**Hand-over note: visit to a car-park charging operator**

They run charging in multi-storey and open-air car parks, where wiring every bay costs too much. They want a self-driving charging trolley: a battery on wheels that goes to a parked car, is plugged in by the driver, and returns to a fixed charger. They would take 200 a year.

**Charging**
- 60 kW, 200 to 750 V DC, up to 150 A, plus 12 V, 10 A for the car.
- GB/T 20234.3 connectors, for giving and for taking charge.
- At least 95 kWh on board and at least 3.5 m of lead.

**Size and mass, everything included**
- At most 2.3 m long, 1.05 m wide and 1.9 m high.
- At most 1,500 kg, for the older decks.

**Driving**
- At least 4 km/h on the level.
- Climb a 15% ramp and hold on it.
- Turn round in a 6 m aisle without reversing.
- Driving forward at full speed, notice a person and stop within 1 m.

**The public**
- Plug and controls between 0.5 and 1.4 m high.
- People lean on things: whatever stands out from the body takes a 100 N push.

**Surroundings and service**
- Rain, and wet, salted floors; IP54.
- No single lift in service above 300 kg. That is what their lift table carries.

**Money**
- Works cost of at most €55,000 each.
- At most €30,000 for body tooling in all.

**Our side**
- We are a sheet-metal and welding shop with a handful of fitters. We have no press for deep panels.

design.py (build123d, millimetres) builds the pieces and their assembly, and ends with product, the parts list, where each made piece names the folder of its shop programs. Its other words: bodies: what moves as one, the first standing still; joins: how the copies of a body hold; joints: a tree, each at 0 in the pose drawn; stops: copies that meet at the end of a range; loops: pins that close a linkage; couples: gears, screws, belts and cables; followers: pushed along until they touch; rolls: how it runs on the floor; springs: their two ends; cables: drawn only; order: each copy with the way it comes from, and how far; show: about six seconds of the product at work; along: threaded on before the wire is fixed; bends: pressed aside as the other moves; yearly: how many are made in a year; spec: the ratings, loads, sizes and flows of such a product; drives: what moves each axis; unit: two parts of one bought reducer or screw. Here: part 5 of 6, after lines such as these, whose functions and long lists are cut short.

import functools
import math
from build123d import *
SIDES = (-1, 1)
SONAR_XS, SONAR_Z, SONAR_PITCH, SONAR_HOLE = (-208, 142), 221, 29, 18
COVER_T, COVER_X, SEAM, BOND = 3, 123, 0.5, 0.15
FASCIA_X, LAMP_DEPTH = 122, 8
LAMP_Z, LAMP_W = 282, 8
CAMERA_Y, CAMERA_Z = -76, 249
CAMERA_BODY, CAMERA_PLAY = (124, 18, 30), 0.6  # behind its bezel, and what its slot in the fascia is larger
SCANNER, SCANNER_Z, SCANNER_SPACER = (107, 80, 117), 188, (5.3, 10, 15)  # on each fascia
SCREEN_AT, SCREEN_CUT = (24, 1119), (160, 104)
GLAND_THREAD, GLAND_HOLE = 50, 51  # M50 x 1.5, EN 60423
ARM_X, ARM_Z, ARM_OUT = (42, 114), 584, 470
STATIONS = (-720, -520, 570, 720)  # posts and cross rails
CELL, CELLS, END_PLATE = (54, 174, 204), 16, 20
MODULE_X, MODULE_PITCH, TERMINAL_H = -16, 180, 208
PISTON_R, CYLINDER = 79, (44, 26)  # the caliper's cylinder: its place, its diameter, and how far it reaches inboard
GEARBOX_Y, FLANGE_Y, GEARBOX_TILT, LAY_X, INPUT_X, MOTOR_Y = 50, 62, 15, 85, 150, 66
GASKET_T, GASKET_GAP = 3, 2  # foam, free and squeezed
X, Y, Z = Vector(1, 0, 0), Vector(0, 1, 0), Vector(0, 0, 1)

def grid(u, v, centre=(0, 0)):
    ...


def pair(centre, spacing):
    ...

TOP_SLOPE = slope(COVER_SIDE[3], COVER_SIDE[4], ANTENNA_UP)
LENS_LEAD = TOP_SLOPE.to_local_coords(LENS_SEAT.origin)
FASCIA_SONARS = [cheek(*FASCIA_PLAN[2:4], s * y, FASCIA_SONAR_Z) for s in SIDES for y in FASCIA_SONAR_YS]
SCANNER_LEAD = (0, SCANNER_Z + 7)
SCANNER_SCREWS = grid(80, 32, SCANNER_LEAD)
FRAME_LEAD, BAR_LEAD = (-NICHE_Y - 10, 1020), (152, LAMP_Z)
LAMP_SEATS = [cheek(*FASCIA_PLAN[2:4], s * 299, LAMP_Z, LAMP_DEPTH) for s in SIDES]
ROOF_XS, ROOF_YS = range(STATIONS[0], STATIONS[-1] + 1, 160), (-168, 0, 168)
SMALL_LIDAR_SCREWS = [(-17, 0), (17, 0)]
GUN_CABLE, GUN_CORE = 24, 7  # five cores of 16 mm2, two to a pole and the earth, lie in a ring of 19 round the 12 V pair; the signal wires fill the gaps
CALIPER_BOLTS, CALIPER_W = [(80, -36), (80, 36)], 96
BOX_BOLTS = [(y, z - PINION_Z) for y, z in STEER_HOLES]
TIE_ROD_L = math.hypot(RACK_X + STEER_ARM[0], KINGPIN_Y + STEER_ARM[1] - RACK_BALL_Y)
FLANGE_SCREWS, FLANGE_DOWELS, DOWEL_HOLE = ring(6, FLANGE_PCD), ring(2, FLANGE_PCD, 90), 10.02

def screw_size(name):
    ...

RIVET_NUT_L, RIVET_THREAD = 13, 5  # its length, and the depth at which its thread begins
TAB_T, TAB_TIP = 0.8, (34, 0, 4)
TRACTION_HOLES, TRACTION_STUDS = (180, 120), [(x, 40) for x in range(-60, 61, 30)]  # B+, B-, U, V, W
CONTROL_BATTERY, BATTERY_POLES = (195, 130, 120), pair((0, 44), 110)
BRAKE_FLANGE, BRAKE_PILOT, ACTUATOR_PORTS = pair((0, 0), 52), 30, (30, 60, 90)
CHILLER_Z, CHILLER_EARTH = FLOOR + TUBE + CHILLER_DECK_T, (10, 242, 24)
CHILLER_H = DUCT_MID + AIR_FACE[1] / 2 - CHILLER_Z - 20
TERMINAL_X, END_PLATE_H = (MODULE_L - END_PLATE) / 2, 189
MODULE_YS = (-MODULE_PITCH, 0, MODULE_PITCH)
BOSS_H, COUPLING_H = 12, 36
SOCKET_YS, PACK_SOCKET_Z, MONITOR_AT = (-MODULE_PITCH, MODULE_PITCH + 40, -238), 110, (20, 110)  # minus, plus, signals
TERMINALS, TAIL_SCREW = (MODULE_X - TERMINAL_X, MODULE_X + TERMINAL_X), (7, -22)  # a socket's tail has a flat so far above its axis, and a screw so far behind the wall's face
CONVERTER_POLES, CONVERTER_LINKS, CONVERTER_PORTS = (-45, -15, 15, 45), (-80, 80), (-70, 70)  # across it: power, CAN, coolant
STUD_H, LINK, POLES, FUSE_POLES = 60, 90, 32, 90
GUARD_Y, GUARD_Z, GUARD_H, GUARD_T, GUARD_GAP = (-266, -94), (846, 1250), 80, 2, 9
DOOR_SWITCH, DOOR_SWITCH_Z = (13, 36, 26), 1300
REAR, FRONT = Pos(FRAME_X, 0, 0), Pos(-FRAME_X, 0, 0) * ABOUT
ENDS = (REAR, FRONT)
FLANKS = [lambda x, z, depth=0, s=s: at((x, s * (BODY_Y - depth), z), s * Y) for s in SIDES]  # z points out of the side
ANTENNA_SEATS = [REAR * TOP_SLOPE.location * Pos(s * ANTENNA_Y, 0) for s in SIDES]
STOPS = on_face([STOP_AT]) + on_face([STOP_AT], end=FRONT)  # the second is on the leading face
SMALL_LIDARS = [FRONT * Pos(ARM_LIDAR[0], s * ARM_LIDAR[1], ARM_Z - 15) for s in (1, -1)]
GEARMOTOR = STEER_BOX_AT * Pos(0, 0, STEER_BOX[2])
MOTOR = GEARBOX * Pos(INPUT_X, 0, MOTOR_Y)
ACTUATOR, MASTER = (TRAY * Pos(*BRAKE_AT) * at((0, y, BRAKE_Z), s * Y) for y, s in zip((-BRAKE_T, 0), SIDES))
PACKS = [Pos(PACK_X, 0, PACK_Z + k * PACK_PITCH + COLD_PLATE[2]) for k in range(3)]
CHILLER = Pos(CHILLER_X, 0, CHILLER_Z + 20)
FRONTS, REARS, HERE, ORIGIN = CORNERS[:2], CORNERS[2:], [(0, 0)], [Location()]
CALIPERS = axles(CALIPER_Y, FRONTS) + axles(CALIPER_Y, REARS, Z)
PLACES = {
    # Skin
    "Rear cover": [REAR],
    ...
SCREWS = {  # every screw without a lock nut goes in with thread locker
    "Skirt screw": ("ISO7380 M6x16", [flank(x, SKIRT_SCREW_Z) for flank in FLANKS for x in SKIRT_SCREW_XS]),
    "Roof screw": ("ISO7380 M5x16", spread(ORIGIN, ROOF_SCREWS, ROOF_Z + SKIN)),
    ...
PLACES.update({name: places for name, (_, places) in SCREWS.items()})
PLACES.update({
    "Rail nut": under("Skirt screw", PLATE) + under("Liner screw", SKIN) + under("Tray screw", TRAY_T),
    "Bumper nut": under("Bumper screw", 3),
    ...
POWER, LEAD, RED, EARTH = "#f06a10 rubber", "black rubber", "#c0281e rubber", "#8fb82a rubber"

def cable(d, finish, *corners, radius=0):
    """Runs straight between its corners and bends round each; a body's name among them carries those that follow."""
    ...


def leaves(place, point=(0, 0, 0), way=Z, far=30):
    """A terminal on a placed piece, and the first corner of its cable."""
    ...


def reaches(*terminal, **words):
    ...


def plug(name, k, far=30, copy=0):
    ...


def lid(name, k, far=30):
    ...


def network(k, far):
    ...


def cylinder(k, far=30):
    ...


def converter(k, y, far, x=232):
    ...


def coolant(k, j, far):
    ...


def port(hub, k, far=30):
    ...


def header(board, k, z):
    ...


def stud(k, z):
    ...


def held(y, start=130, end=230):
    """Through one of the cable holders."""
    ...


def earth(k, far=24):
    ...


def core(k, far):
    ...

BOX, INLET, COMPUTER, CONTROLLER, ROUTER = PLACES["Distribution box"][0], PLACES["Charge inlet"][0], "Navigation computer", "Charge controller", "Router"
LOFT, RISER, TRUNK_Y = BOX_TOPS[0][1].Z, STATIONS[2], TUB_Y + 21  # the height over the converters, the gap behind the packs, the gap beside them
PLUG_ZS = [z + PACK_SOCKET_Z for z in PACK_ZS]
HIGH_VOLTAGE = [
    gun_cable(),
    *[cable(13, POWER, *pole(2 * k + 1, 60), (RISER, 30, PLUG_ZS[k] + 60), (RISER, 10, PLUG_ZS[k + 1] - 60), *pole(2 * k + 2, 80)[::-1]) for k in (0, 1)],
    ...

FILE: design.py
DRIVE_CABLES = [
    *[cable(10, finish, *plug("Traction supply", 1 + k, 36), (355 + 32 * k, 61, 1320 - 12 * k), (702, 174 - 14 * k, 1316 - 12 * k), (702, 179 - 14 * k, 560), (650, 197 - 14 * k, 460), (650, 197 - 14 * k, 328), *held(281 - 12 * k, 560, 100), (-70 + 40 * k, 281 - 18 * k, 328 - 14 * k), *stud(k, 290)[::-1]) for k, finish in enumerate((RED, LEAD))],
    *[cable(10, POWER, *stud(2 + k, 262), (50 + 12 * k, 96 + 14 * k, 275), *held(96 + 14 * k, 130, 250), "rear axle", (340, 104 + 14 * k, 222), *reaches(MOTOR, (-26, -72, 86 + 18 * k), -X, 44)) for k in range(3)],
    cable(5, LEAD, *leaves(PLACES["Traction controller"][0], (16, -36, 72), far=82), (60, 254, 300), *held(254), "rear axle", (470, 256, 290), *reaches(PLACES["Motor encoder"][0], (-29, 0, 10), -X, 40)),
    cable(5, LEAD, *header(1, 6, 318), (20, 238, 322), *held(245), "rear axle", (470, 238, 280), *reaches(PLACES["Parking brake"][0], (-56, 0, 20), -X, 24)),
    *[cable(5, finish, *leaves(PLACES["Traction controller"][0], (TRACTION_STUDS[k][0], TRACTION_STUDS[k][1] - 8, 63), -Y, 24 + 14 * k), *lid("Steering fuse", 2 - k, 21 + 18 * k)[::-1]) for k, finish in enumerate((RED, LEAD))],
    cable(8, LEAD, *lid("Steering fuse", 0, 42), (-117, 150, 226), (-117, 58, 225), *plug("Steering driver", 3)[::-1]),
    cable(8, LEAD, *plug("Steering driver", 0), (-213, 58, 296), (-600, 40, 300), (-655, -60, 318), *reaches(GEARMOTOR, (150, 87, 44), Y, 42)),
    # The brake cylinder's supply and CAN, and the safety relay's leads to it and to both drives' safe torque off
    cable(8, LEAD, *header(1, 1, 270), (-181, -51, 270), (40, -51, 270), *cylinder(2, 39)[::-1]),
    cable(5, LEAD, *header(0, 8, 262), *cylinder(0, 31)[::-1]),
    cable(5, LEAD, *lid("Safety relay", 4, 50), *cylinder(1, 19)[::-1]),
    cable(5, LEAD, *lid("Safety relay", 9, 44), (-149, 70, 244), *plug("Steering driver", 2, 18)[::-1]),
    cable(5, LEAD, *lid("Safety relay", 8, 84), (-30, 20, 286), *reaches(PLACES["Traction controller"][0], (2, -36, 72), far=70)),
    cable(5, LEAD, *header(0, 3, 238), (-181, 62, 238), *plug("Steering driver", 1, 26)[::-1]),
    cable(5, LEAD, *header(0, 5, 272), *reaches(PLACES["Traction controller"][0], (-12, -36, 72), far=58)),
]

CONTROL_CABLES = [
    *[cable(4, finish, *leaves(PLACES["Control battery"][0], (*spot, CONTROL_BATTERY[2] + 8), far=20), header(1, 0, 290)[1] + X * 3.6 * s, header(1, 0, 290)[0] + X * 3.6 * s) for finish, spot, s in zip((RED, LEAD), BATTERY_POLES, SIDES)],
    cable(6, LEAD, *header(1, 3, 236), *header(0, 0, 236)[::-1]),
    cable(6, LEAD, *header(1, 4, 236), (-70, -84, 236), *lid("Safety relay", 5, 36)[::-1]),
    cable(8, LEAD, *header(1, 2, 328), *held(-128, 0, 520), (650, -199, 328), (650, -199, 470), (702, -205, 560), (702, -175, 680), (702, -175, 1306), (340, -104, 1306), *plug("Control supply", 1, 36)[::-1]),
    cable(5, LEAD, *lid("Safety relay", 1, 110), *held(-112, 100, 520), (650, -181, 328), (650, -181, 470), (716, -170, 560), (716, -170, 1000), (770, -100, 1040), (770, 218, 1060), *reaches(PLACES["Stop button"][0], (0, 0, -40), -Z, 53)),
    cable(4, LEAD, *lid("Safety relay", 3, 128), *held(-90, 100, 230), (640, -49, 328), (640, -49, 500), (756, -156, 590), (756, -270, 1167), leaves(PLACES["Start button"][0], (6, 0, -40))[0]),
    cable(4, LEAD, *header(1, 5, 308), (-109, -120, 308), (40, -120, 308), *held(-120, 110, 520), (650, -189, 328), (650, -189, 470), (734, -190, 560), (734, -204, 1090), leaves(PLACES["Key switch"][0], (-5, 0, -40))[0]),
    # The leading face's stop button, the scanners and the door switches go to the safety relay, which feeds the contactor coils by way of the battery master
    cable(5, LEAD, *lid("Safety relay", 6, 104), (-568, -58, 304), (-584, -204, 304), (-620, -204, 330), (-620, -204, 424), (-632, -306, 424), (-632, -306, 1120), *reaches(STOPS[1], (0, 0, -40), -Z, 50)),
    cable(6, LEAD, *lid("Safety relay", 7, 76), (-140, -20, 276), (-700, -20, 276), *reaches(PLACES["Safety scanner"][1], (0, SCANNER_LEAD[1] - SCANNER_Z, 0), -Z, 110)),
    cable(6, LEAD, *lid("Safety relay", 10, 50), (24, -200, 262), *held(-275, 100, 520), (660, -230, 240), *reaches(PLACES["Safety scanner"][0], (0, SCANNER_LEAD[1] - SCANNER_Z, 0), -Z, 110)),
    cable(4, LEAD, *lid("Safety relay", 0, 80), (40, -170, 284), *held(-246, 100, 520), (650, -207, 328), (650, -207, 470), (714, -304, 520), (714, -304, 1250), *reaches(PLACES["Door switch"][0], (0, -8, -DOOR_SWITCH[2]), -Z, 26)),
    cable(4, LEAD, *leaves(PLACES["Door switch"][0], (0, 8, -DOOR_SWITCH[2]), -Z, 20), (728, -280, 1340), (728, 280, 1340), *reaches(PLACES["Door switch"][1], (0, -8, -DOOR_SWITCH[2]), -Z, 20)),
    cable(5, LEAD, *lid("Safety relay", 2, 120), *held(-105, 100, 520), (640, -57, 328), (640, -57, 450), (672, -40, 490), (700, -40, 560), (700, -40, 1040), *lid("Battery master", 3, 50)[::-1]),
    # The 24 V charger runs only while the key switch and the battery master's enable contact are both closed
    cable(4, LEAD, *leaves(PLACES["Key switch"][0], (5, 0, -40), -Z, 40), *lid("Battery master", 7, 90)[::-1]),
    cable(4, LEAD, *lid("Battery master", 6, 24), (661, -4, 1236), (600, -124, 1272), (372, -124, 1272), *plug("Control supply", 2, 30)[::-1]),
    cable(6, LEAD, *header(0, 6, 312), (-560, -40, 316), (-580, -194, 320), (-620, -194, 340), (-620, -194, 436), (-620, -TRUNK_Y, 436), (-620, -TRUNK_Y, 974), *plug(COMPUTER, 5, 28)[::-1]),
    cable(7, LEAD, *header(0, 2, 284), (-600, 10, 286), *port(1, 4, 35)[::-1]),
    cable(7, LEAD, *header(0, 7, 296), (0, -98, 296), *held(-98, 110, 250), (700, -98, 296), *port(0, 4, 28)[::-1]),
    *[cable(3, LEAD, *header(0, j, 258), (SONAR_XS[0] - 30, s * 190, 258), (SONAR_XS[0] - 20, s * 336, 258), *reaches(flank(SONAR_XS[0] - SONAR_PITCH / 2, SONAR_Z), (0, 0, -16), -Z, 14)) for flank, s, j in zip(FLANKS, SIDES, (1, 4))],
    *[cable(3, LEAD, *leaves(flank(SONAR_XS[0] + SONAR_PITCH / 2, SONAR_Z), (0, 0, -16), -Z, 14), *reaches(flank(SONAR_XS[1] - SONAR_PITCH / 2, SONAR_Z), (0, 0, -16), -Z, 14)) for flank in FLANKS],
    # Cabinet
    cable(6, LEAD, *leaves(PLACES["Control supply"][0], (80, 30, 20), X, 60), (690, 40, 1234), (690, 60, 500), *plug(CONTROLLER, 3, 37)[::-1]),
    cable(5, LEAD, *plug(CONTROLLER, 0, 18), (722, -96, 516), (722, -94, 710), *reaches(INLET, (0, 24, -70), -Z, 24)),
    cable(3, LEAD, *core(6, 12), (754, -40, 492), (720, -16, 480), *plug(CONTROLLER, 1, 57)[::-1]),
    # 12 V for the car, on A+ and A-
    cable(5, LEAD, *plug("Gun supply", 0, 20), (655, 194, 950), *lid("Auxiliary relay", 0, 20)[::-1]),
    cable(5, LEAD, *plug("Auxiliary relay", 1, 30), (640, 256, 800), (700, 256, 660), (748, 250, 508), (744, -60, 508), *core(5, 18)[::-1]),
    cable(3, LEAD, *plug("Auxiliary relay", 0, 20), (690, 190, 840), (700, 100, 690), *lid(CONTROLLER, 3, 56)[::-1]),
    cable(7, LEAD, *plug(CONTROLLER, 2, 40), (730, 10, 497), (730, 10, 900), *port(2, 4, 70)[::-1]),
    cable(5, LEAD, *leaves(PLACES[CONTROLLER][0], (50, 45, 20), Y), (613, 60, 1000), *plug("Battery master", 3, 40)[::-1]),
    cable(7, LEAD, *leaves(PLACES[CONTROLLER][0], (70, 30, 26), X), (690, 90, 660), (690, 285, 770), (600, TRUNK_Y, 770), (-580, TRUNK_Y, 770), (-580, TRUNK_Y, 966), *plug(COMPUTER, 0, 36)[::-1]),
    cable(6, LEAD, *leaves(PLACES["Touchscreen"][0], (40, 0, -32), -Z, 44), (756, TRUNK_Y, 786), (-566, TRUNK_Y, 786), (-566, TRUNK_Y, 950), *plug(COMPUTER, 1, 52)[::-1]),
    *[cable(3, LEAD, *leaves(seat, (0, 0, -14), -Z, 40 + 6 * k), (744 - 8 * k, TRUNK_Y, 1280), (744 - 8 * k, TRUNK_Y, 797 + 5 * k), (-556 + 6 * k, TRUNK_Y, 797 + 5 * k), (-556 + 6 * k, TRUNK_Y, 920 + 8 * k), (-560, -100, 920 + 8 * k), *plug(ROUTER, 2 - k, 50 - 8 * k)[::-1]) for k, seat in enumerate(ANTENNA_SEATS)],
    cable(5, LEAD, *plug(COMPUTER, 4, 40), *plug(ROUTER, 0, 56)[::-1]),
    cable(6, LEAD, *leaves(PLACES["Mast lidar"][0], (0, 0, -25), -Z, 200), (-630, 94, 1338), (-630, 94, 978), *plug(COMPUTER, 3, 24)[::-1]),
    cable(7, LEAD, *plug(COMPUTER, 2, 28), (-622, 126, 974), (-622, 260, 1060), (-640, 260, 1179), *port(3, 4, 60)[::-1]),
    *[cable(5, LEAD, *plug("Battery master", k, 32), (RISER, -70 + 32 * k, 1020), (RISER + 10, -110, 1010 - 24 * k), (RISER + 8, -170, 1000 - 40 * k), (RISER + 10, -238 - 10 * k, z + 74), *reaches(PLACES["Signal plug"][2 - k], (42, 0, 34), X, 32)) for k, z in enumerate(PLUG_ZS[::-1])],
    *[cable(3, LEAD, *leaves(PLACES[unit][0], (u, v, 10), Y * math.copysign(1, v), 12), *way, *reaches(contactor, (-24 if u > 0 else 24, 10, 30), X * -math.copysign(1, u), 16)) for contactor, (unit, u, v, *way) in zip(PLACES["Contactor"], (
        ("Battery master", -66, -50, (604, -86, 838), (604, -176, 822)), ("Battery master", -62, -50, (604, -76, 900), (604, -72, 776)), (CONTROLLER, -66, 45, (610, -80, 700), (610, -170, 700)), (CONTROLLER, -58, 45), (CONTROLLER, 58, 45), (CONTROLLER, 66, 45, (610, 170, 700))))],
    cable(3, LEAD, *lid(CONTROLLER, 2, 12), (646, 64, 680), *reaches(PLACES["Energy meter"][0], (-42, -20, 50), -X, 14)),
    cable(3, LEAD, *lid("Battery master", 5, 12), (645, -50, 1228), (560, -50, 1228), (520, -220, 1230), (460, -220, 1257), leaves(PLACES["Extinguisher"][0], (100, 0, 42))[0]),
    # Battery master to shunt, precharge relay and chiller; charge controller to the insulation monitor and, by CAN, through both converters
    cable(4, LEAD, *lid("Battery master", 0, 58), *reaches(PLACES["Battery shunt"][0], (0, 0, 70), far=32)),
    cable(3, LEAD, *lid("Battery master", 1, 11), (650, 36, 872), *plug("Precharge unit", 2, 25)[::-1]),
    cable(5, LEAD, *lid("Battery master", 4, 44), (681, -68, 1348), (-690, -60, 1348), leaves(CHILLER, (-65, -60, CHILLER_H))[0]),
    cable(4, LEAD, *lid(CONTROLLER, 1, 20), *lid("Insulation monitor", 0, 20)[::-1]),
    cable(5, LEAD, *lid(CONTROLLER, 0, 40), (677, 44, 700), (677, 44, 1120), (690, 120, 1140), (690, 293, 1170), (640, 293, 1265), (100, 293, 1265), *converter(1, CONVERTER_LINKS[1], 30, 228)[::-1]),
    cable(5, LEAD, *converter(1, CONVERTER_LINKS[0], 22, 228), *converter(0, CONVERTER_LINKS[1], 22, 228)[::-1]),
    # Inside each pack
    *[cable(3, LEAD, *plug("Cell monitor", 3 - j, 14 + 5 * j, k), *[(pack * Pos(*p)).position for p in ((448, y - 34, 43 - 5 * j), (448, y - 34, 217), (380, y, 217), (380, y, CELL[2] + 2))]) for k, pack in enumerate(PACKS) for j, y in enumerate(MODULE_YS)],
    *[cable(4, LEAD, *plug("Cell monitor", 0, 36, k), (pack * Pos(454, SOCKET_YS[2], 21)).position, *reaches(PLACES["Signal socket"][k], (0, 6, -12), -Z, 14)) for k, pack in enumerate(PACKS)],
]

SENSOR_LEADS = [
    *[cable(3, LEAD, *port(k, j, far), *reaches(end * seat.location, (0, 0, -20), -Z, 24)) for k, end in enumerate(ENDS) for seat, j, far in zip(FASCIA_SONARS, (3, 1, 7, 9), (130, 112) * 2)],
    *[cable(3, LEAD, *port(k, j, 38), *reaches(end * seat.location, (LAMP_W / 2, 0, 0), -Z, 22)) for k, end in enumerate(ENDS) for seat, j in zip(LAMP_SEATS, (0, 8))],
    *[cable(4, LEAD, *port(k, 6, 52), *reaches(end, (FASCIA_X - LAMP_DEPTH, *BAR_LEAD), -X, 24)) for k, end in enumerate(ENDS)],
    *[cable(4, LEAD, *port(2, j, far), *reaches(PLACES[name][0], (0, 0, -40), -Z, far - 9)) for name, j, far in (("Start button", 0, 40), ("Ready lamp", 6, 52))],
    cable(3, LEAD, *port(2, 9, 16), *reaches(REAR, (COVER_X + 5, *FRAME_LEAD), -X, 52)),
    cable(3, LEAD, *port(2, 7, 52), *reaches(PLACES["Gun holster"][0], (0, 0, -56), -Z, 24)),
    *[cable(3, LEAD, *port(3, j, far), (-832 + far, 170, 1284), *reaches(fan, (0, -70, 12), -Y, 24)) for fan, j, far in zip(PLACES["Exhaust fan"], (8, 6), (14, 24))],
]

# Every camera and small lidar has an Ethernet lead of its own, which also feeds it, to the switch beside the computer
LENS = (FASCIA_X - LAMP_DEPTH - CAMERA_BODY[2], CAMERA_Y, CAMERA_Z)


def forward(k, j, far):
    """The k-th lead along the trunk, from the service end to port j of the switch."""
    z, (end, corner) = 744 + 7 * k, network(j, far)
    return [(630 + 10 * k, TRUNK_Y, z), (-610 + 8 * k, TRUNK_Y, z), (-610 + 8 * k, TRUNK_Y, corner.Z), corner, end]


DATA_LEADS = [
    cable(5, LEAD, *leaves(REAR, LENS, -X, 40), (640, -41.5, 280), (640, -41.5, 512), (630, 280, 512), (630, TRUNK_Y, 660), *forward(0, 2, 41)),
    cable(5, LEAD, *leaves(REAR * TOP_SLOPE.location, tuple(LENS_LEAD), -Z, 64), (776, 140, 1322), (776, 280, 1310), (770, 280, 758), *forward(2, 0, 24)),
    cable(5, LEAD, *leaves(FRONT, LENS, -X, 40), (-740, -60, 294), (-700, -179, 330), (-620, -179, 330), (-620, -179, 444), (-606, -286, 444), (-606, -286, 1167), *network(8, 20)[::-1]),
    *[cable(4, LEAD, *leaves(lidar, far=15), *[(FRONT * Pos(x, s * y, z)).position for x, y, z in ((79, 358, ARM_Z), (60, 318, ARM_Z), (60, 294, ARM_Z), (60, 294, 1130), (-20, 290, 1230), (-120, 200, 1230))], *network(j, 40)[::-1]) for lidar, s, j in zip(SMALL_LIDARS, (1, -1), (9, 3))],
    cable(6, LEAD, *plug(COMPUTER, 6, 50), (-614, -2, 952), (-614, 20, 1100), *network(6, 45)[::-1]),
]

EARTH_LEADS = [
    # A door's lead hangs in a loop, which lets the door be lifted 300 clear; it is then pulled off its tab
    *[cable(5, EARTH, *leaves(tab, TAB_TIP, X, 40), *[(x, s * y, z) for x, y, z in ((680, 340, 480), (636, 340, 480), (636, 340, 690), (606, 310, 690), (606, 310, 480))], *earth(k, 56)[::-1]) for k, (tab, s) in enumerate(zip(PLACES["Earth tab"], SIDES))],
    cable(GUN_CORE, EARTH, *core(2, 30), *earth(2, 60)[::-1]),
    cable(7, EARTH, *leaves(INLET, (0, -18, -70), -Z, 30), (752, -40, 620), (730, -12, 560), (730, -4, 466), *earth(3, 42)[::-1]),
    cable(5, EARTH, *earth(9, 40), (740, 100, 470), *earth(4, 46)[::-1]),
    cable(5, EARTH, *earth(10, 80), leaves(CHILLER, CHILLER_EARTH)[0]),
    cable(5, EARTH, *earth(7, 36), (670, 250, 1362), *earth(8, 68)[::-1]),
]

BARBS = [leaves(coupling, (0, 0, COUPLING_H), far=far) for coupling, far in zip(PLACES["Hose coupling"], (60, 64, 102, 60, 30, 102))]
HOSE_X, TANK = STATIONS[1] - 2, PLACES["Coolant tank"][0]
HOSES = [
    # Coolant runs through the three cold plates in turn, then through both converters, and back to the tank
    cable(19, LEAD, leaves(CHILLER, (80, 200, BARBS[1][1].Z - CHILLER.position.Z))[0], *BARBS[1][::-1]),
    *[cable(19, LEAD, *low, (HOSE_X, s * 130, low[1].Z + 70), (HOSE_X, s * 95, high[1].Z), *high[::-1]) for low, high, s in ((BARBS[0], BARBS[2], -1), (BARBS[3], BARBS[5], 1))],
    cable(19, LEAD, *BARBS[4], (HOSE_X, -223, BARBS[4][1].Z + 70), *coolant(0, 0, 71)[::-1]),
    cable(19, LEAD, *coolant(0, 1, 68), *coolant(1, 0, 68)[::-1]),
    cable(19, LEAD, *coolant(1, 1, 239), *reaches(TANK, (0, 75, 20), Y, 80)),
    # Braided brake hoses, one circuit to each axle; the front ones pass over the steering pivots
    *[cable(5, LEAD, *leaves(MASTER, (-17, 0, 100 - 12 * k), -X, 30), (20, 150 - 12 * k, 232 + 10 * k), (-240, 100 + 40 * k, 246 + 24 * k), (-290, s * 170, 296), (-360, s * 236, 300), f"{side} knuckle", (-446, s * 262, 280), (-426, s * 276, 246), *reaches(CALIPERS[k], (PISTON_R, -s * CYLINDER[0] / 2, 5 - CYLINDER[1]), Y * -s, 40)) for k, (side, s) in enumerate((("left", -1), ("right", 1)))],
    *[cable(5, LEAD, *leaves(MASTER, (17, 0, 30 + 12 * k), X, 24), (131, 76 + 12 * k, 262), (131, s * 260, 262), *held(s * 260, 131, 240), "rear axle", (290, s * 272, 246), *reaches(CALIPERS[2 + k], (PISTON_R, -s * CYLINDER[0] / 2, 5 - CYLINDER[1]), Y * -s, 50)) for k, s in enumerate(SIDES)],
]
CABLES = HIGH_VOLTAGE + DRIVE_CABLES + CONTROL_CABLES + SENSOR_LEADS + DATA_LEADS + EARTH_LEADS + HOSES


# ---------------------------------------------------------------- What each piece is

S235, S355, DC01, ALLOY = "mild steel S235", "structural steel S355", "steel DC01", "alloy steel 42CrMo4"
WHITE, BLACK, GREY, ZINC = "#f2f3f3 paint", "#2a2a2b paint", "#8d9196 paint", "zinc steel"
BLACK_PLASTIC, WHITE_PLASTIC, ORANGE, LIT = "#2a2a2b plastic", "#f2f3f3 plastic", "#f06a10 plastic", "#ffffff plastic"

MADE = {
    (S235, BLACK): ["Bulkhead web", "Swing gusset", "Deck lug", "Damper bracket", "Swing hanger", "Wishbone tube", "Swing tube", "Axle flange", "Arm spacer", "Bumper carrier", "Scanner plate", "Gland bracket", "Clamp bar", "Electrical tray", "Base rail", "Top rail", "End rail", "Rail cap", "Cross rail", "Corner post", "Rack post", "Plate lug", "Pack rail", "Bottom pack rail", "Pack stop", "Foot plate", "Door sill", "Lock rail", "Chiller deck", "Chiller stay"],
    (S355, BLACK): ["Side rail", "Cross member", "Spring beam", "Bulkhead", "Axle tube", "Lower wishbone", "Upper wishbone", "Knuckle", "Steering arm", "Front caliper plate", "Rear caliper plate", "Trailing arm", "Bearing housing", "Stabiliser bar", "Rim", "Wheel disc"],
    (DC01, BLACK): ["Roof", "Mast bearer", "Duct half", "Duct flange", "Cabinet floor", "Wheel liner", "Rear carrier", "Front carrier", "Screen niche", "Niche cheek", "Sun hood", "Wheel cap", "Battery strap"],
    (DC01, WHITE): ["Left door", "Right door", "Door hook", "Skirt", "Louvre box", "Louvre slat", "Hanger plate", "Hanger saddle"],
    (S235, WHITE): ["Hanger post"],
    (S235, ZINC): ["Brake bracket"],
    ("galvanised steel DX51D", ZINC): ["Arm backing", "Converter shelf", "Switchgear plate", "Computer plate"],
    ("steel C45", "blackened steel"): ["Front hub", "Rear hub"],
    ("steel C45", "steel"): ["Wishbone sleeve", "Swing sleeve", "Cone spacer", "Steering rack"],
    (ALLOY, "steel"): ["Half shaft"],
    ("case-hardening steel 16MnCr5", "steel"): ["Steering pinion"],
    ("stainless steel 420", "stainless steel"): ["Brake disc"],
    ("aluminium 6061-T6", "aluminium"): ["Mast", "Steering housing", "Cold plate"],
    ("aluminium 5052-H32", "aluminium"): ["Channel cover", "Pack lid", "Pack side wall", "Pack front wall", "Pack socket wall", "Pack rim", "Lifting lug"],
    ("aluminium 6061-T4", WHITE): ["Arch flare"],
    ("copper", "tin"): ["Module busbar"],
    ("copper", "#f06a10 paint"): ["Minus busbar", "Plus busbar", "Link busbar"],
    ("PC V0", "clear"): ["Busbar liner", "Switchgear guard"],
    ("ASA", BLACK_PLASTIC): ["Cover flange", "Rear cover", "Front cover", "Fascia", "Screen frame"],
    ("ASA", WHITE_PLASTIC): ["Upper facet A", "Upper facet B", "Front facet A", "Front facet B", "Lower facet A", "Lower facet B"],
    ("PA12", BLACK): ["Camera hood", "Board cover"],
    ("PA12", WHITE): ["Lidar arm A", "Lidar arm B"],
    ("foam", "black foam"): ["Roof gasket", "Board gasket", "Filter mat", "Vent mat"],  # closed-cell EPDM for the gaskets, open-cell polyurethane for the mats
    ("FR4", "green"): ["Chassis controller", "Stop relay board"],
}
PITCHES = {4: 0.7, 5: 0.8, 6: 1, 8: 1.25, 10: 1.5, 12: 1.75}


def thread(d, start, end, male=False, pitch=None):
    return {"male": male, "d": d, "pitch": pitch or PITCHES[d], "from": list(start), "to": list(end)}


def tapped(d, z0, z1, spots=HERE, male=False, pitch=None):
    return [thread(d, (u, v, z0), (u, v, z1), male, pitch) for u, v in spots]


def unit(name, finish, material, grams, threads=None, **more):
    return {"bought": name, "finish": finish, "material": material, "grams": grams, **({"threads": threads} if threads else {}), **more}


PANEL_THREAD = tapped(22, 0, -16, male=True, pitch=1)
RING_NUT = unit("ring nut M22 x 1", "nickel", "brass", 7, tapped(22, 0, 4, pitch=1))
LOCK = "quarter-turn cam lock, 22 mm with flats, IP65"
LIDAR = "16-beam lidar with warning beacon and sealed spigot, 24 V 12 W, IP67"
SCREEN = "7 inch touch panel, 24 V 8 W, IP65"
BALL_JOINT = "sealed press-in ball joint 38 mm, M12 stud"
COIL_OVER = "coil-over damper 185 mm with bump stop, 32 mm stroke, spring 185 N/mm, free 150 mm"
AXIAL_JOINT, ROD_END = "sealed axial ball joint with M12 tie rod", "sealed tie rod end, M12 stud"
WORM_MOTOR = "worm gearbox 20:1 with brushless motor 48 V 600 W and absolute encoder, IP67"
GEARBOX_UNIT = "two-stage helical gearbox 34.2:1 with differential, oil bath, 600 N m"
MOTOR_UNIT = "PM motor 48 V 3 kW 3000 rpm with 24 V 16 N m spring brake, its hand release, and encoder, IP67"
ACTUATOR_UNIT = "electric cylinder 24 V 200 W with its own driver, a spring-applied holding brake with monitored hand release, and a wind-back hexagon, 2 kN, 30 mm stroke, IP67"
MASTER_UNIT = "tandem master cylinder 19 mm with reservoir and return spring 2 N/mm, free 80 mm"
CHILLER_UNIT = "liquid chiller 5 kW with a sealed outside air circuit (IP55, two 240 mm fans, 0.39 m3/s at 200 Pa), pump, closed membrane tank and fill and drain valve, CAN, 461 V DC 2 kW"
MODULE_UNIT = "LFP module 1P16S, 51.2 V 230 Ah, with thermistors, a 250 A fuse link, an insulating heat pad and keyed bolt holes"
GUN = "GB/T DC charging gun with sprung latch, 750 V 150 A"
STRIP = "LED light strip 24 V 10 W/m, potted in opal polyurethane"

BOUGHT = {
    "Reflector": unit("adhesive reflector 36 mm", "#e4e5e6 plastic", "acrylic", 1),
    "Side reflector": unit("adhesive reflector 20 mm", "#e4e5e6 plastic", "acrylic", 0.4),
    "Cover gasket": unit("hollow EPDM sponge D-seal 12 x 7, adhesive", "black foam", "foam", 70),
    "Duct gasket": unit("hollow EPDM sponge D-seal 15 x 15, adhesive, 70 N/m", "black foam", "foam", 125),
    "Pack gasket": unit("closed-cell EPDM foam strip 8 x 5, adhesive", "black foam", "foam", 25),
    "Door seal": unit("hollow EPDM door seal 20 x 24.5", "black rubber", "rubber EPDM", 720),
    "Cam lock": unit(LOCK, "chrome", "zinc", 70, PANEL_THREAD),
    "Lock cam": unit(LOCK, ZINC, "steel", 20),
    "Lock nut": RING_NUT,
    "Button nut": RING_NUT,
    "Socket nut": RING_NUT,
    "Vent nut": RING_NUT,
    "Door pin": unit("pointed weld pin 6 x 14 with a 12 mm head", WHITE, "steel", 3),
    "Carrier stud": {"bought": "STUD M5x15"},
    "Fan stud": {"bought": "STUD M5x35"},
    "Stud nut": {"bought": "ISO4032 M5"},
    "Monitor stud": {"bought": "STUD M5x15"},
    "Monitor nut": {"bought": "ISO4032 M5"},
    "Fan nut": {"bought": "ISO4032 M5"},
    "Roof grommet": unit("membrane grommet 60 mm, for 1.5 mm sheet", "black rubber", "rubber EPDM", 12),
    "Mast set screw": {"bought": "ISO4026 M6x20"},
    "Twin sonar": unit("twin ultrasonic sensor, snap-in, 24 V 0.5 W", BLACK_PLASTIC, "PA6", 22),
    "Bumper sonar": unit("ultrasonic sensor 18 mm, snap-in, 24 V 0.3 W", BLACK_PLASTIC, "PA6", 12),
    "Sensor hub": unit("ten-way M12 sensor and lamp hub, IP67, 24 V 8 A", "#3a3d42 plastic", "PBT-GF30", 180),
    "Mast lidar": unit(LIDAR, "#e9eaec paint", "aluminium", 560),
    "Lidar window": unit(LIDAR, "#f00a0a plastic", "PC", 300),
    "Small lidar": unit("short-range lidar 48 mm, Ethernet, 24 V 3 W", "#9fc4cf paint", "aluminium", 90, tapped(4, 0, -9, SMALL_LIDAR_SCREWS)),
    "Rear camera": unit("camera module, Ethernet, IP67, 24 V 2 W", "#111111 plastic", "PC", 20),
    "Bumper camera": unit("depth camera, panel mounting, Ethernet, IP67, 24 V 3 W", "#0a0a0a plastic", "aluminium", 150),
    "Safety scanner": unit("safety laser scanner, IEC 61496 type 3, PL d, 3 m protective field, 70 ms, two safe outputs, for outdoor use, IP65, 24 V 4 W", "#f2cf1d paint", "aluminium", 670, tapped(5, 0, 9, [(y, z - SCANNER_Z) for y, z in SCANNER_SCREWS])),
    "Scanner grommet": unit("grommet 20 mm, for 3 mm sheet and a 6 mm lead", "black rubber", "rubber EPDM", 3),
    "Scanner spacer": unit("spacer sleeve 5.3 x 10 x 15", ZINC, "steel", 7),
    "Antenna": unit("flat GNSS and LTE antenna, M16", BLACK_PLASTIC, "ASA", 40, tapped(16, 0, -14, male=True, pitch=1.5)),
    "Antenna nut": unit("lock nut M16 x 1.5", "nickel", "brass", 7, tapped(16, 0, 4, pitch=1.5)),
    "Lamp bar": unit(STRIP + ", 540 long", LIT, "TPU", 22),
    "Corner lamp": unit(STRIP + ", 330 long", LIT, "TPU", 14),
    "Frame lamp": unit(STRIP + ", 1220 long", LIT, "TPU", 38),
    "Touchscreen": unit(SCREEN, BLACK_PLASTIC, "PC", 620, tapped(4, 0, 7, grid(SCREEN_CUT[0] - 20, SCREEN_CUT[1] + 12))),
    "Screen glass": unit(SCREEN, "#e8b070 plastic", "glass", 30),
    "Start button": unit("metal push button 22 mm, two contacts, 24 V 3 A", "chrome", "stainless steel", 70, PANEL_THREAD),
    "Ready lamp": unit("green pilot lamp 22 mm, 24 V 0.5 W", "#2fd02f plastic", "PC", 20, PANEL_THREAD),
    "Key switch": unit("two-pole rotary switch 22 mm, 24 V 6 A", "#111111 plastic", "PA6", 40, PANEL_THREAD),
    "Stop button": unit("emergency stop 22 mm, two NC contacts, IP66, 24 V 6 A", "#e0303a plastic", "PA6", 55, PANEL_THREAD),
    "Stop ring": unit("emergency stop guard ring 72 mm", "#f2cf1d plastic", "PA6", 18),
    "Charge inlet": unit("GB/T DC inlet, 750 V 150 A", "#1c1c1c plastic", "PA6-GF30 V0", 900),
    "Gun holster": unit("GB/T DC holster with presence switch", "#1c1c1c plastic", "PA6-GF30 V0", 280),
    "Charging gun": unit(GUN, BLACK_PLASTIC, "PC V0", 1500),
    "Gun latch": unit(GUN, BLACK_PLASTIC, "PC V0", 8),
    "Cable gland": unit("cable gland M50 with strain relief, for 22 to 35 mm", BLACK_PLASTIC, "PA6", 100, tapped(GLAND_THREAD, 0, -16, male=True, pitch=1.5)),
    "Gland nut": unit("lock nut M50 x 1.5", "nickel", "brass", 55, tapped(GLAND_THREAD, 0, 6, pitch=1.5)),
    "Cable clamp": unit("block clamp DIN 3015-1, group 3, for 24 mm", BLACK_PLASTIC, "PA6", 35),
    "Pivot bush": unit("flanged plain bearing 16 x 22 x 20", "bronze", "sintered bronze", 28),
    "Rack bush": unit("flanged plain bearing 25 x 32 x 32", "bronze", "sintered bronze", 74),
    "Pivot shim": unit("laminated shim washer 10.5 x 36, 2.5 thick, peeled to suit", "stainless steel", "stainless steel", 11),
    "Pivot washer": {"bought": "ISO7089 M10"},
    "Pivot nut": {"bought": "ISO7040 M10"},
    "Pack nut": {"bought": "ISO4032 M10"},
    **dict.fromkeys(("Carrier nut", "Leg nut", "Tray nut", "Shelf nut", "Switchgear nut", "Computer nut"), {"bought": "CLINCH M5"}),
    "Controller nut": {"bought": "CLINCH M6"},
    **dict.fromkeys(("Rail nut", "Bumper nut"), unit("flush knurled rivet nut M6", ZINC, "steel", 3, tapped(6, -RIVET_THREAD, -RIVET_NUT_L))),
    "Roof nut": unit("closed knurled rivet nut M5 with a 2 mm spacer head", ZINC, "steel", 3, tapped(5, -RIVET_THREAD, -RIVET_NUT_L - GASKET_GAP)),
    "Earth stud": unit("earthing weld stud M6 x 12 with a 14 mm flange", "copper", "steel", 4, tapped(6, 1, 12, male=True)),

    "Earth nut": {"bought": "ISO4032 M6"},
    "Earth tab": unit("earth tab 6.3 with an M6 eye and a latching push-on sleeve", "tin", "brass", 3),
    **dict.fromkeys(("Stud washer", "Terminal washer", "Pole washer"), unit("conical spring washer DIN 6796 for M8, 8.4 x 18 x 2, 2.6 high when free", ZINC, "spring steel", 3)),
    "Guard pillar": unit("insulating pillar M5 x 80 with brass inserts, 1000 V", WHITE_PLASTIC, "PA6-GF30 V0", 16, tapped(5, 0, -8, male=True) + tapped(5, GUARD_H, GUARD_H - 11)),
    "Drain plug": unit("snap-in enclosure drain with a one-way valve, for a 12 mm hole, IP66", BLACK_PLASTIC, "PA6", 3),
    "Fan hood": unit("weather hood for a 140 mm filter fan, adhesive, IP55", BLACK_PLASTIC, "ASA", 100),
    "Cap magnet": {"bought": "MAGNET 8x15"},
    "Cable holder": unit("push-in cable holder for a 9 mm hole, with tie", BLACK_PLASTIC, "PA6", 12),
    "Cable entry": unit("membrane grommet strip 124 x 18, IP65", "black rubber", "rubber EPDM", 18),
    **dict.fromkeys(("Terminal cap", "Module cap"), unit("insulating cap for an M8 head, 1000 V", "#f06a10 rubber", "silicone", 4)),
    "Door switch": unit("coded magnetic safety switch, two channels, adhesive, 24 V 0.4 A, 15 mm gap", "#c0281e plastic", "PBT-GF30", 25),
    "Door magnet": unit("coded magnet for a safety switch, adhesive", "#c0281e plastic", "PBT-GF30", 15),
    "Bellows clamp": unit("ear clamp 46 mm", "stainless steel", "stainless steel", 6),
    "Hub shield": unit("sheet-steel seal ring for taper roller bearing 32005", ZINC, "steel", 4),
    "Ball nut": {"bought": "ISO7040 M12"},
    "Damper nut": {"bought": "ISO7040 M12"},
    "Tie rod nut": {"bought": "ISO4035 M12"},
    "Hub washer": {"bought": "ISO7089 M20"},
    "Hub nut": unit("thin all-metal lock nut M20 x 1.5", ZINC, "steel", 36, tapped(20, 0, 10, pitch=1.5)),
    "Ball socket": unit(BALL_JOINT, ZINC, "steel", 150),
    "Ball stud": unit(BALL_JOINT, "steel", ALLOY, 110, tapped(12, 34, 51, male=True)),
    "Damper body": unit(COIL_OVER, BLACK, "steel", 700),
    "Damper rod": unit(COIL_OVER, "chrome", "steel", 350),
    "Coil spring": unit(COIL_OVER, "#c0281e paint", "spring steel", 780),
    "Bump stop": unit(COIL_OVER, "black rubber", "rubber NR", 22),
    "Flange dowel": {"bought": "ISO2338 10x20"},
    "Flange seal": {"bought": "ORING 70x3"},
    "Rack bellows": unit("steering rack bellows 42 / 32, 32 to 150 long", "black rubber", "rubber NBR", 40),
    "Pinion key": unit("parallel key DIN 6885 A 6 x 6 x 32", "steel", "steel C45", 9),
    "Shaft key": unit("parallel key DIN 6885 A 8 x 7 x 40", "steel", "steel C45", 17),
    **{f"{name} bearing {part}": unit(f"sealed ball bearing {number}-2RS", "steel", "bearing steel 100Cr6", grams / 2) for name, number, grams in (("Tail", 6001, 22), ("Pinion", 6004, 68), ("Axle", 6206, 200)) for part in ("inner", "outer")},
    "Steering gearmotor": unit(WORM_MOTOR, "aluminium", "aluminium", 5200, tapped(8, 0, 16, BOX_BOLTS)),
    "Worm wheel": unit(WORM_MOTOR, "bronze", "bronze", 900),
    "Steering encoder": unit(WORM_MOTOR, BLACK_PLASTIC, "aluminium", 120),
    "Inner joint": unit(AXIAL_JOINT, ZINC, "steel", 130, tapped(12, -21, -35, male=True)),
    "Tie rod": unit(AXIAL_JOINT, ZINC, ALLOY, 130, tapped(12, TIE_ROD_L - 66, TIE_ROD_L - 26, male=True)),
    "Tie rod end": unit(ROD_END, ZINC, "steel", 140, [thread(12, (46, 0, 0), (20, 0, 0))]),
    "Tie rod stud": unit(ROD_END, "steel", ALLOY, 110, tapped(12, 32, 51, male=True)),
    "Taper cone": unit("taper roller bearing 32005", "steel", "bearing steel 100Cr6", 75),
    "Taper cup": unit("taper roller bearing 32005", "steel", "bearing steel 100Cr6", 38),
    "Hub seal": unit("radial lip seal 40 x 52 x 7", "black rubber", "rubber NBR", 12),
    "Axle seal": unit("radial lip seal 35 x 47 x 7", "black rubber", "rubber NBR", 10),
    "Brake caliper": unit("floating hydraulic brake caliper, one 32 mm piston, with pads and carrier", BLACK, "aluminium", 850, tapped(8, 0, 15, CALIPER_BOLTS)),
    "Tyre": unit("solid rubber tyre 300 x 70 - 240, bonded to its rim, 600 kg", "#303030 rubber", "rubber NR", 3400),
    "Gearbox case": unit(GEARBOX_UNIT, BLACK, "aluminium", 5400, [*[t for s in SIDES for t in tapped(10, s * FLANGE_Y, s * (FLANGE_Y - 21), FLANGE_SCREWS)], *tapped(8, MOTOR_Y, MOTOR_Y - 12, grid(102, 102, (INPUT_X, 0)))]),
    "Differential": unit(GEARBOX_UNIT, "steel", "steel", 2900),
    "Side gear": unit(GEARBOX_UNIT, "steel", "steel", 320),
    "Lay shaft": unit(GEARBOX_UNIT, "steel", "steel", 1650),
    "Input shaft": unit(GEARBOX_UNIT, "steel", "steel", 220),
    "Traction stator": unit(MOTOR_UNIT, "aluminium", "aluminium", 9500),
    "Traction rotor": unit(MOTOR_UNIT, "steel", "steel", 3700),
    "Parking brake": unit(MOTOR_UNIT, BLACK, "steel", 2300),
    "Motor encoder": unit(MOTOR_UNIT, BLACK_PLASTIC, "aluminium", 120),
    "Traction controller": unit("traction motor controller 48 V, 200 A peak, with safe torque off, IP67", BLACK_PLASTIC, "aluminium", 2400),
    "Steering driver": unit("servo driver 24 to 48 V, 35 A peak, with safe torque off, IP67", "aluminium", "aluminium", 520),
    "Steering fuse": unit("sealed fuse box with a 30 A 58 V fuse and a minus terminal, IP67", BLACK_PLASTIC, "PA6-GF30 V0", 90),
    "Safety relay": unit("configurable safety relay, PL e: five two-channel inputs with cross-fault detection, two groups of force-guided 6 A contacts, monitored reset, 24 V 3 W, IP67", "#f2cf1d plastic", "PBT-GF30", 420),
    "Standoff": {"bought": "STANDOFF M3x12"},
    "Control battery": unit("sealed LFP battery 24 V 20 Ah with protection and thermistor", "#3a3d42 plastic", "ABS", 4800),
    "Brake actuator": unit(ACTUATOR_UNIT, "aluminium", "aluminium", 2100, tapped(6, 0, 15, BRAKE_FLANGE)),
    "Brake rod": unit(ACTUATOR_UNIT, "chrome", "steel", 280),
    "Master cylinder": unit(MASTER_UNIT, GREY, "aluminium", 520),
    "Master piston": unit(MASTER_UNIT, "steel", "steel", 100),
    "Master spring": unit(MASTER_UNIT, "steel", "spring steel", 7),
    "Floor grommet": unit("membrane grommet 60 mm", "black rubber", "rubber EPDM", 12),
    "Rubber mount": unit("anti-vibration mount 30 x 20, M8", "black rubber", "steel", 45, tapped(8, 0, -10, male=True) + tapped(8, 20, 10)),
    "Chiller": unit(CHILLER_UNIT, GREY, "steel", 42000),
    "Coolant tank": unit(CHILLER_UNIT, WHITE_PLASTIC, "PP", 1200),
    "Coolant pump": unit(CHILLER_UNIT, BLACK_PLASTIC, "PPS-GF40", 900),
    "Exhaust fan": unit("filter fan 140 mm, 24 V 12 W, IP54", BLACK_PLASTIC, "PBT-GF30", 220),
    "Hose boss": unit("weld-on boss M16 x 1.5", "aluminium", "aluminium 6061-T6", 8, tapped(16, BOSS_H, 2, pitch=1.5)),
    "Hose coupling": unit("dry-break coolant coupling with sealing ring, M16 x 1.5 to 13 mm push-lock hose", "aluminium", "aluminium", 26, tapped(16, 0, -9, male=True, pitch=1.5)),
    "Vent valve": unit("battery vent valve with breather membrane, M22, IP67", BLACK_PLASTIC, "PA6-GF30 V0", 18, tapped(22, 0, -9, male=True, pitch=1)),
    "Battery module": unit(MODULE_UNIT, "#2455b4 plastic", "aluminium", 68500, tapped(8, TERMINAL_H, TERMINAL_H - 14, pair((0, 0), 2 * TERMINAL_X))),
    "Cell links": unit(MODULE_UNIT, "aluminium", "aluminium", 450),
    "Cell monitor": unit("48-cell monitor and balancer, 24 V 2 W", "#1f6b3a plastic", "PC V0", 260),
    "Power socket": unit("sealed battery socket 1000 V 200 A with a copper tail", ORANGE, "PA6-GF30 V0", 100, [*tapped(22, 0, -12, male=True, pitch=1), thread(8, (0, *TAIL_SCREW), (0, TAIL_SCREW[0] - 14, TAIL_SCREW[1]))]),
    "Signal socket": unit("sealed keyed signal socket, 8 poles", BLACK_PLASTIC, "PA6-GF30 V0", 25, tapped(22, 0, -12, male=True, pitch=1)),
    "Power plug": unit("keyed battery plug 1000 V 200 A", ORANGE, "PA6-GF30 V0", 90),
    "Signal plug": unit("keyed signal plug, 8 poles", BLACK_PLASTIC, "PA6-GF30 V0", 35),
    "Power converter": unit("liquid-cooled isolated DC/DC module 30 kW, 200 to 750 V, 100 A, CAN", GREY, "aluminium", 15500),
    "Traction supply": unit("isolated two-way DC/DC converter 461 V to 48 V, 4 kW, 8 kW peak, with a 125 A output fuse", "aluminium", "aluminium", 6500),
    "Control supply": unit("isolated DC/DC charger 461 V to 24 V, 300 W, with remote switch input", "aluminium", "aluminium", 1300),
    "Distribution box": unit("fused distribution box 1000 V 250 A, with output combiner", ORANGE, "PA6-GF30 V0", 2200),
    "Extinguisher": unit("aerosol fire extinguisher with heat detector", "#c0281e paint", "steel", 1700),
    "Contactor": unit("DC contactor 900 V 250 A, coil 24 V 6 W", BLACK_PLASTIC, "PA6-GF30 V0", 430, tapped(8, STUD_H, STUD_H - 14, [(0, s * POLES / 2) for s in SIDES])),
    **{name: unit(what, finish, "PA6-GF30 V0", grams, tapped(8, STUD_H, STUD_H - 14, [(0, s * FUSE_POLES / 2) for s in SIDES])) for name, what, finish, grams in (
        ("Fuse", "shrouded DC fuse 1000 V 200 A on its base", WHITE_PLASTIC, 520),
        ("Service disconnect", "manual service disconnect 1000 V 350 A", ORANGE, 650),
        ("Battery shunt", "shunt current sensor 1000 V 300 A with isolated CAN, on its base", BLACK_PLASTIC, 420),
        ("Energy meter", "MID DC energy meter with shunt, fused voltage input and RS-485, 1000 V 200 A", "#d5d7da plastic", 560))},
    "Cable lug": unit("sleeved crimp lug 25 to 50 mm2, M8", "tin", "copper", 22),
    "Battery master": unit("battery protection master with insulation monitor, a latching enable contact and a 12 V wake input, 24 V 5 W", GREY, "aluminium", 480),
    "Charge controller": unit("GB/T 27930 charge controller, 24 V 5 W", GREY, "aluminium", 350),
    "Gun supply": unit("isolated DC/DC converter 461 V to 12 V, 12.5 A, short-circuit proof", "aluminium", "aluminium", 620),
    "Auxiliary relay": unit("two-pole relay for A+ and A- (K3 and K4 of GB/T 18487.1), 30 V DC 16 A, coil 24 V 1 W", BLACK_PLASTIC, "PA6-GF30 V0", 90),
    "Precharge unit": unit("precharge relay with 100 ohm resistor", "aluminium", "aluminium", 260),
    "Auxiliary fuse": unit("shrouded two-pole holder with DC fuses 1000 V 4 A", WHITE_PLASTIC, "PA6-GF30 V0", 140),
    "Insulation monitor": unit("insulation monitor for DC charging, 1000 V, GB/T 18487.1, earthed by its case, 24 V 3 W", GREY, "aluminium", 180),
    "Network switch": unit("ten-way M12 gigabit Ethernet switch with 24 V power over Ethernet, 6 W", "#2c4a78 paint", "aluminium", 260),
    "Navigation computer": unit("fanless computer with inertial unit, 24 V 60 W", BLACK, "aluminium", 2300),
    "Router": unit("cellular router with remote-control receiver, 24 V 6 W", "#2c4a78 paint", "aluminium", 330),
}


# ---------------------------------------------------------------- Names of copies, joins and the order of assembly

def each(*names):
    return [f"{name}-{k + 1}" for name in names for k in range(len(PLACES[name]))]


def share(k, of, *names):
    """The k-th of so many equal shares of each piece's copies: one side's, one corner's, one pack's."""
    return [c for name in names for size in [len(PLACES[name]) // of] for c in each(name)[k * size:(k + 1) * size]]


def some(name, *numbers):
    return [f"{name}-{k}" for k in numbers]


def place_of(copy):
    name, _, number = copy.rpartition("-")
    return PLACES[name][int(number) - 1]


def joined(how, copies, others, count=1):
    """Each copy is joined to the nearest of the others."""
    return [[c, other, how] for c in copies for other in sorted(others, key=lambda o: (place_of(o).position - place_of(c).position).length)[:count]]


def put(copies, way=Z, travel=150):
    return [{"put": copies, "from": list(Vector(way).normalized()), "travel": travel}]


def singly(copies, way=Z, travel=150):
    return [step for c in copies for step in put([c], way, travel)]


def led(copies, *moves):
    return [{"put": copies, "path": [list(Vector(m)) for m in moves]}]


def axis_of(copy):
    return Plane(place_of(copy)).z_dir


def one_by_one(copies, travel=None):
    return [step for c in copies for step in inserted([c], travel)]


def inserted(copies, travel=None, sign=1):
    """Each comes along its own z axis; those that share it go in one step."""
    ways = {}
    for c in copies:
        ways.setdefault(tuple(round(v, 5) for v in axis_of(c) * sign), []).append(c)
    return [step for way, same in ways.items() for step in put(same, way, travel or screw_size(SCREWS[same[0].rpartition("-")[0]][0])[2] + 15)]


def group(name, first, *steps):
    return [{"group": name, "steps": [{"put": first}, *[step for part in steps for step in part]]}]


NAMES, COIL_OVER_PARTS = ("left", "right"), ("Damper body", "Damper rod", "Coil spring", "Bump stop")
JOINS = [
    # Chassis frame, MIG welded
    *joined("weld", each("Cross member"), each("Side rail"), 2),
    *joined("weld", each("Bulkhead"), each("Cross member")),
    *joined("weld", each("Bulkhead web"), each("Bulkhead"), 2),
    *joined("weld", each("Swing gusset"), each("Swing hanger")),
    *joined("weld", each("Swing gusset"), some("Spring beam", 3, 4)),
    *joined("weld", some("Spring beam", 1, 2), each("Bulkhead"), 2),
    *joined("weld", some("Spring beam", 3, 4), each("Cross member"), 2),
    *joined("weld", each("Deck lug"), each("Side rail")),
    *joined("weld", each("Deck lug", "Swing hanger"), each("Cross member")),
    *joined("weld", some("Damper bracket", 1, 2, 3, 4), each("Spring beam")),
    # Wishbones, knuckles, axle halves and wheels, MIG welded; the seams of the axle tubes run all round and are oil-tight, and a wheel's lies on its inner side
    *joined("weld", some("Damper bracket", 5, 6), each("Lower wishbone")),
    *joined("weld", each("Wishbone tube"), each("Lower wishbone", "Upper wishbone")),
    *joined("weld", each("Steering arm", "Front caliper plate"), each("Knuckle")),
    *joined("weld", each("Axle flange", "Bearing housing", "Trailing arm"), each("Axle tube")),
    *joined("weld", each("Swing tube", "Arm spacer"), each("Trailing arm"), 2),
    *joined("weld", each("Wheel disc"), each("Rim")),
    *joined("glue", each("Tyre"), each("Rim")),
    *joined("glue", each("Cap magnet"), each("Wheel cap")),
    *joined("magnet", each("Cap magnet"), each("Wheel disc")),
    # Bushes, bearings, seals and inserts
    *joined("press", each("Pivot bush"), each("Wishbone tube", "Swing tube")),
    *joined("press", each("Ball socket"), each("Lower wishbone", "Upper wishbone")),
    *joined("press", each("Taper cup", "Hub seal"), each("Front hub")),
    *joined("press", each("Axle seal"), each("Bearing housing")),
    *joined("press", each("Flange dowel"), each("Gearbox case")),
    *joined("press", each("Axle bearing inner"), each("Half shaft")),
    *joined("press", each("Rack bush", "Tail bearing outer", "Pinion bearing outer"), each("Steering housing")),
    *joined("press", each("Tail bearing inner", "Pinion bearing inner"), each("Steering pinion")),
    *joined("press", each("Rack bellows"), each("Steering housing")),
    *joined("clamp", each("Bellows clamp"), each("Rack bellows")),
    *joined("press", each("Standoff", "Tray nut", "Controller nut"), each("Electrical tray")),
    *joined("press", each("Carrier nut"), each("Bumper carrier")),
    *[join for nut, plate in (("Shelf", "Converter shelf"), ("Switchgear", "Switchgear plate"), ("Computer", "Computer plate")) for join in joined("press", each(f"{nut} nut"), each(plate))],
    *joined("crimp", each("Rail nut"), each("Side rail")),
    *joined("crimp", each("Bumper nut"), each("Cross member")),
    *joined("crimp", each("Roof nut")[:2 * len(ROOF_XS)], each("Top rail")),
    *joined("crimp", each("Roof nut")[2 * len(ROOF_XS):], each("End rail")),
    *joined("press", each("Terminal cap", "Module cap"), each("Stud screw", "Terminal screw")),
    *joined("snap", each("Cable holder"), each("Cross member")),
    *joined("snap", each("Cable entry"), each("Board cover")),
    # Cabinet frame, MIG welded; the floor is stitched on and its seam is sealed
    *joined("weld", each("Cross rail", "End rail", "Corner post", "Rack post"), each("Base rail", "Top rail"), 2),
    *joined("weld", each("Rail cap"), each("Base rail", "Top rail")),
    *joined("weld", each("Plate lug"), each("Rack post")),
    *joined("weld", each("Base rail", "Door sill"), each("Cabinet floor")),
    *joined("weld", each("Foot plate"), each("Base rail")),
    *joined("weld", each("Bottom pack rail"), each("Cross rail")),
    *joined("weld", each("Pack rail", "Lock rail"), each("Rack post"), 2),
    *joined("weld", each("Chiller deck"), each("Cross rail"), 2),
    *joined("weld", each("Chiller stay"), each("End rail")),
    *joined("snap", each("Floor grommet"), each("Cabinet floor")),
    *joined("snap", each("Drain plug"), each("Cabinet floor")),
    *joined("snap", each("Roof grommet"), each("Roof")),
    *joined("snap", each("Scanner grommet"), each("Scanner plate")),
    *joined("weld", each("Pack nut", "Pack stop"), each("Pack rail", "Bottom pack rail")),
    *[[stud, host, "weld"] for stud, host in zip(each("Earth stud"), each("Cabinet floor") * 5 + each("Left door", "Right door", "Roof") + some("Cross rail", 6) + each("Rear carrier", "Cabinet floor"))],
    # Packs; the tub is MIG welded all round and tested for leaks
    *joined("stir", each("Channel cover"), each("Cold plate")),
    *joined("weld", each("Hose boss"), each("Cold plate")),
    *[join for k in range(3) for sides, ends in [(share(k, 3, "Pack side wall"), share(k, 3, "Pack front wall", "Pack socket wall"))] for join in (
        *joined("weld", sides + ends, share(k, 3, "Cold plate", "Pack rim"), 2), *joined("weld", sides, ends, 2), *joined("weld", share(k, 3, "Lifting lug"), sides))],
    *joined("glue", each("Pack gasket"), each("Pack lid")),
    *joined("glue", each("Busbar liner"), each("Plus busbar")),
    *joined("snap", each("Power plug", "Signal plug"), each("Power socket", "Signal socket")),
    # Doors, roof, duct, niche and hanger, TIG welded
    *joined("weld", each("Mast bearer"), each("Roof")),
    *joined("weld", each("Duct half"), each("Front carrier", "Duct flange"), 2),
    *joined("weld", each("Duct half")[::2], each("Duct half")[1::2]),
    *joined("weld", each("Gland bracket"), each("Rear carrier")),
    *joined("weld", each("Clamp bar"), each("Gland bracket")),
    *joined("weld", each("Scanner plate"), each("Bumper carrier")),
    *joined("weld", each("Louvre box", "Door hook", "Door pin"), each("Left door", "Right door")),
    *joined("weld", each("Louvre slat"), each("Louvre box")),
    *joined("weld", each("Niche cheek", "Screen niche"), each("Rear carrier")),
    *joined("weld", each("Screen niche", "Sun hood"), each("Niche cheek"), 2),
    *joined("weld", each("Hanger saddle", "Hanger post"), each("Hanger plate")),
    *joined("press", each("Carrier stud", "Fan stud", "Leg nut"), each("Rear carrier", "Front carrier")),
    *joined("press", each("Monitor stud"), each("Pack socket wall")),
    # The mats lie on hook-and-loop tape and peel off to be washed
    *joined("glue", each("Filter mat"), each("Louvre box")),
    *joined("glue", each("Vent mat"), each("Front cover")),
    # Plastics are bonded to each other with acrylic glue. Steel lies flat against them, and is held by fillets of elastic polyurethane round its edges, which are left off
    *joined("glue", each("Cover flange"), each("Rear cover", "Front cover")),
    *joined("glue", each("Cover gasket"), each("Cover flange")),
    *joined("glue", each("Board gasket"), each("Board cover")),
    *joined("glue", each("Door switch"), each("Corner post")),
    *joined("glue", each("Door magnet"), each("Left door", "Right door")),
    *joined("glue", each("Door seal"), each("Left door", "Right door")),
    *joined("glue", each("Roof gasket"), each("Roof")),
    *joined("glue", each("Mast"), each("Roof")),  # bedded on sealant round its screws
    *joined("glue", each("Arch flare", "Side reflector"), each("Skirt")),
    *joined("glue", each("Rear carrier", "Upper facet A", "Upper facet B", "Screen frame"), each("Rear cover")),
    *joined("glue", each("Rear camera"), each("Camera hood")),
    *joined("glue", each("Duct gasket"), each("Duct flange")),
    *joined("glue", each("Front carrier", "Front facet A", "Front facet B", "Fan hood"), each("Front cover")),
    *joined("glue", each("Frame lamp", "Screen niche"), each("Screen frame")),
    *joined("glue", each("Screen glass"), each("Touchscreen")),
    *joined("glue", each("Bumper carrier", "Lower facet A", "Lower facet B", "Lamp bar", "Corner lamp", "Bumper camera"), each("Fascia")),
    *[[c, f"Lower facet {'BBAA'[k % 4]}-{k // 4 + 1}", "glue"] for k, c in enumerate(each("Reflector"))],
    *joined("snap", each("Twin sonar"), each("Skirt")),
    *joined("snap", each("Bumper sonar"), each("Fascia")),
]


def hub_steps(k, hub, *before):
    """Hub k of the four with its disc, built aside."""
    return group(f"hub {k + 1}", [hub], *before, inserted(share(k, 4, "Brake disc"), 60, -1), inserted(share(k, 4, "Disc screw")))


def front_corner(k):
    out, side, mine = Y * SIDES[k], NAMES[k], lambda *names: share(k, 2, *names)
    arms = [step for j, name in enumerate(("Lower wishbone", "Upper wishbone")) for n in [2 * k + j + 1] for step in group(
        f"{side} {name.lower()}", mine(name), put(some("Wishbone tube", n), -out, 40), put(some("Damper bracket", 5 + k), Z, 60) * (j == 0),
        inserted(share(n - 1, 6, "Pivot bush"), 30), put(some("Wishbone sleeve", n), X, 170), put(some("Ball socket", n) + some("Ball stud", n), Z * SIDES[j], 70))]
    cones, cups, nuts = mine("Taper cone"), mine("Taper cup"), some("Ball nut", 2 * k + 1, 2 * k + 2)
    return [
        *arms,
        *hub_steps(k, f"Front hub-{k + 1}", put([cones[0], cups[0]], -out, 40), put(mine("Hub seal"), -out, 20)),
        *group(f"{side} knuckle", mine("Knuckle"), put(mine("Steering arm"), -X, 40), put(mine("Front caliper plate"), out, 90)),
        *group(f"{side} corner", [f"@{side} knuckle"],
               put([f"@{side} lower wishbone"], -Z, 90), led(nuts[:1], Z * 16, X * 60),
               put([f"@{side} upper wishbone"], Z, 90), led(nuts[1:], -Z * 16, X * 60),
               put([f"@hub {k + 1}"], out, 90), put(mine("Cone spacer"), out, 55), put([cones[1], cups[1]], out, 40), put(mine("Hub shield"), out, 25), put(share(k, 4, "Hub washer"), out, 25), put(share(k, 4, "Hub nut"), out, 25),
               put(share(k, 4, "Brake caliper"), X, 80), inserted(share(k, 4, "Caliper screw")),
               put(share(k, 4, *COIL_OVER_PARTS), axis_of(f"Damper body-{k + 1}"), 150),
               inserted(some("Damper bolt", 2 * k + 2)), inserted(some("Damper nut", 2 * k + 2), 30)),
        *led([f"@{side} corner"], -Z * 48, out * 360),
        *put(share(k, 3, "Pivot shim"), out, 40), *inserted(mine("Wishbone bolt")), *one_by_one(share(k, 3, "Pivot washer", "Pivot nut"), 25),
        *inserted(some("Damper bolt", 2 * k + 1), 130), *inserted(some("Damper nut", 2 * k + 1), 30), *inserted(some("Ball nut", 5 + k), 30)]


def axle_half(k):
    out, side, mine = Y * SIDES[k], NAMES[k], lambda *names: share(k, 2, *names)
    arms, keys = mine("Trailing arm")[::SIDES[k]], mine("Shaft key")
    return [
        *group(f"{side} axle half", mine("Axle tube"), put(mine("Axle flange"), -out, 40), put(arms[:1], out, 100), put(mine("Swing tube"), out, 80), put(mine("Arm spacer"), out, 60), put(arms[1:], out, 60), put(mine("Bearing housing"), out, 30),
               inserted(share(4 + k, 6, "Pivot bush"), 30), inserted(mine("Swing sleeve"), 90), put(mine("Axle seal"), out, 40)),
        *group(f"{side} half shaft", mine("Half shaft"), put(mine("Axle bearing inner", "Axle bearing outer"), out, 110), put(keys, X, 20)),
        *hub_steps(2 + k, f"Rear hub-{k + 1}")]


def axle_side(k):
    out, side, mine = Y * SIDES[k], NAMES[k], lambda *names: share(2 + k, 4, *names)
    return [
        *put([f"@{side} half shaft"], out, 300), *put(share(k, 2, "Rear caliper plate"), out, 100), *inserted(share(k, 2, "Retainer screw")),
        *put([f"@hub {3 + k}"], out, 100), *put(mine("Hub washer"), out, 25), *put(mine("Hub nut"), out, 25), *put(mine("Brake caliper"), Z, 80), *inserted(mine("Caliper screw")),
        *put(mine(*COIL_OVER_PARTS), Z, 80), *inserted(some("Damper bolt", 6 + 2 * k)), *inserted(some("Damper nut", 6 + 2 * k), 30)]
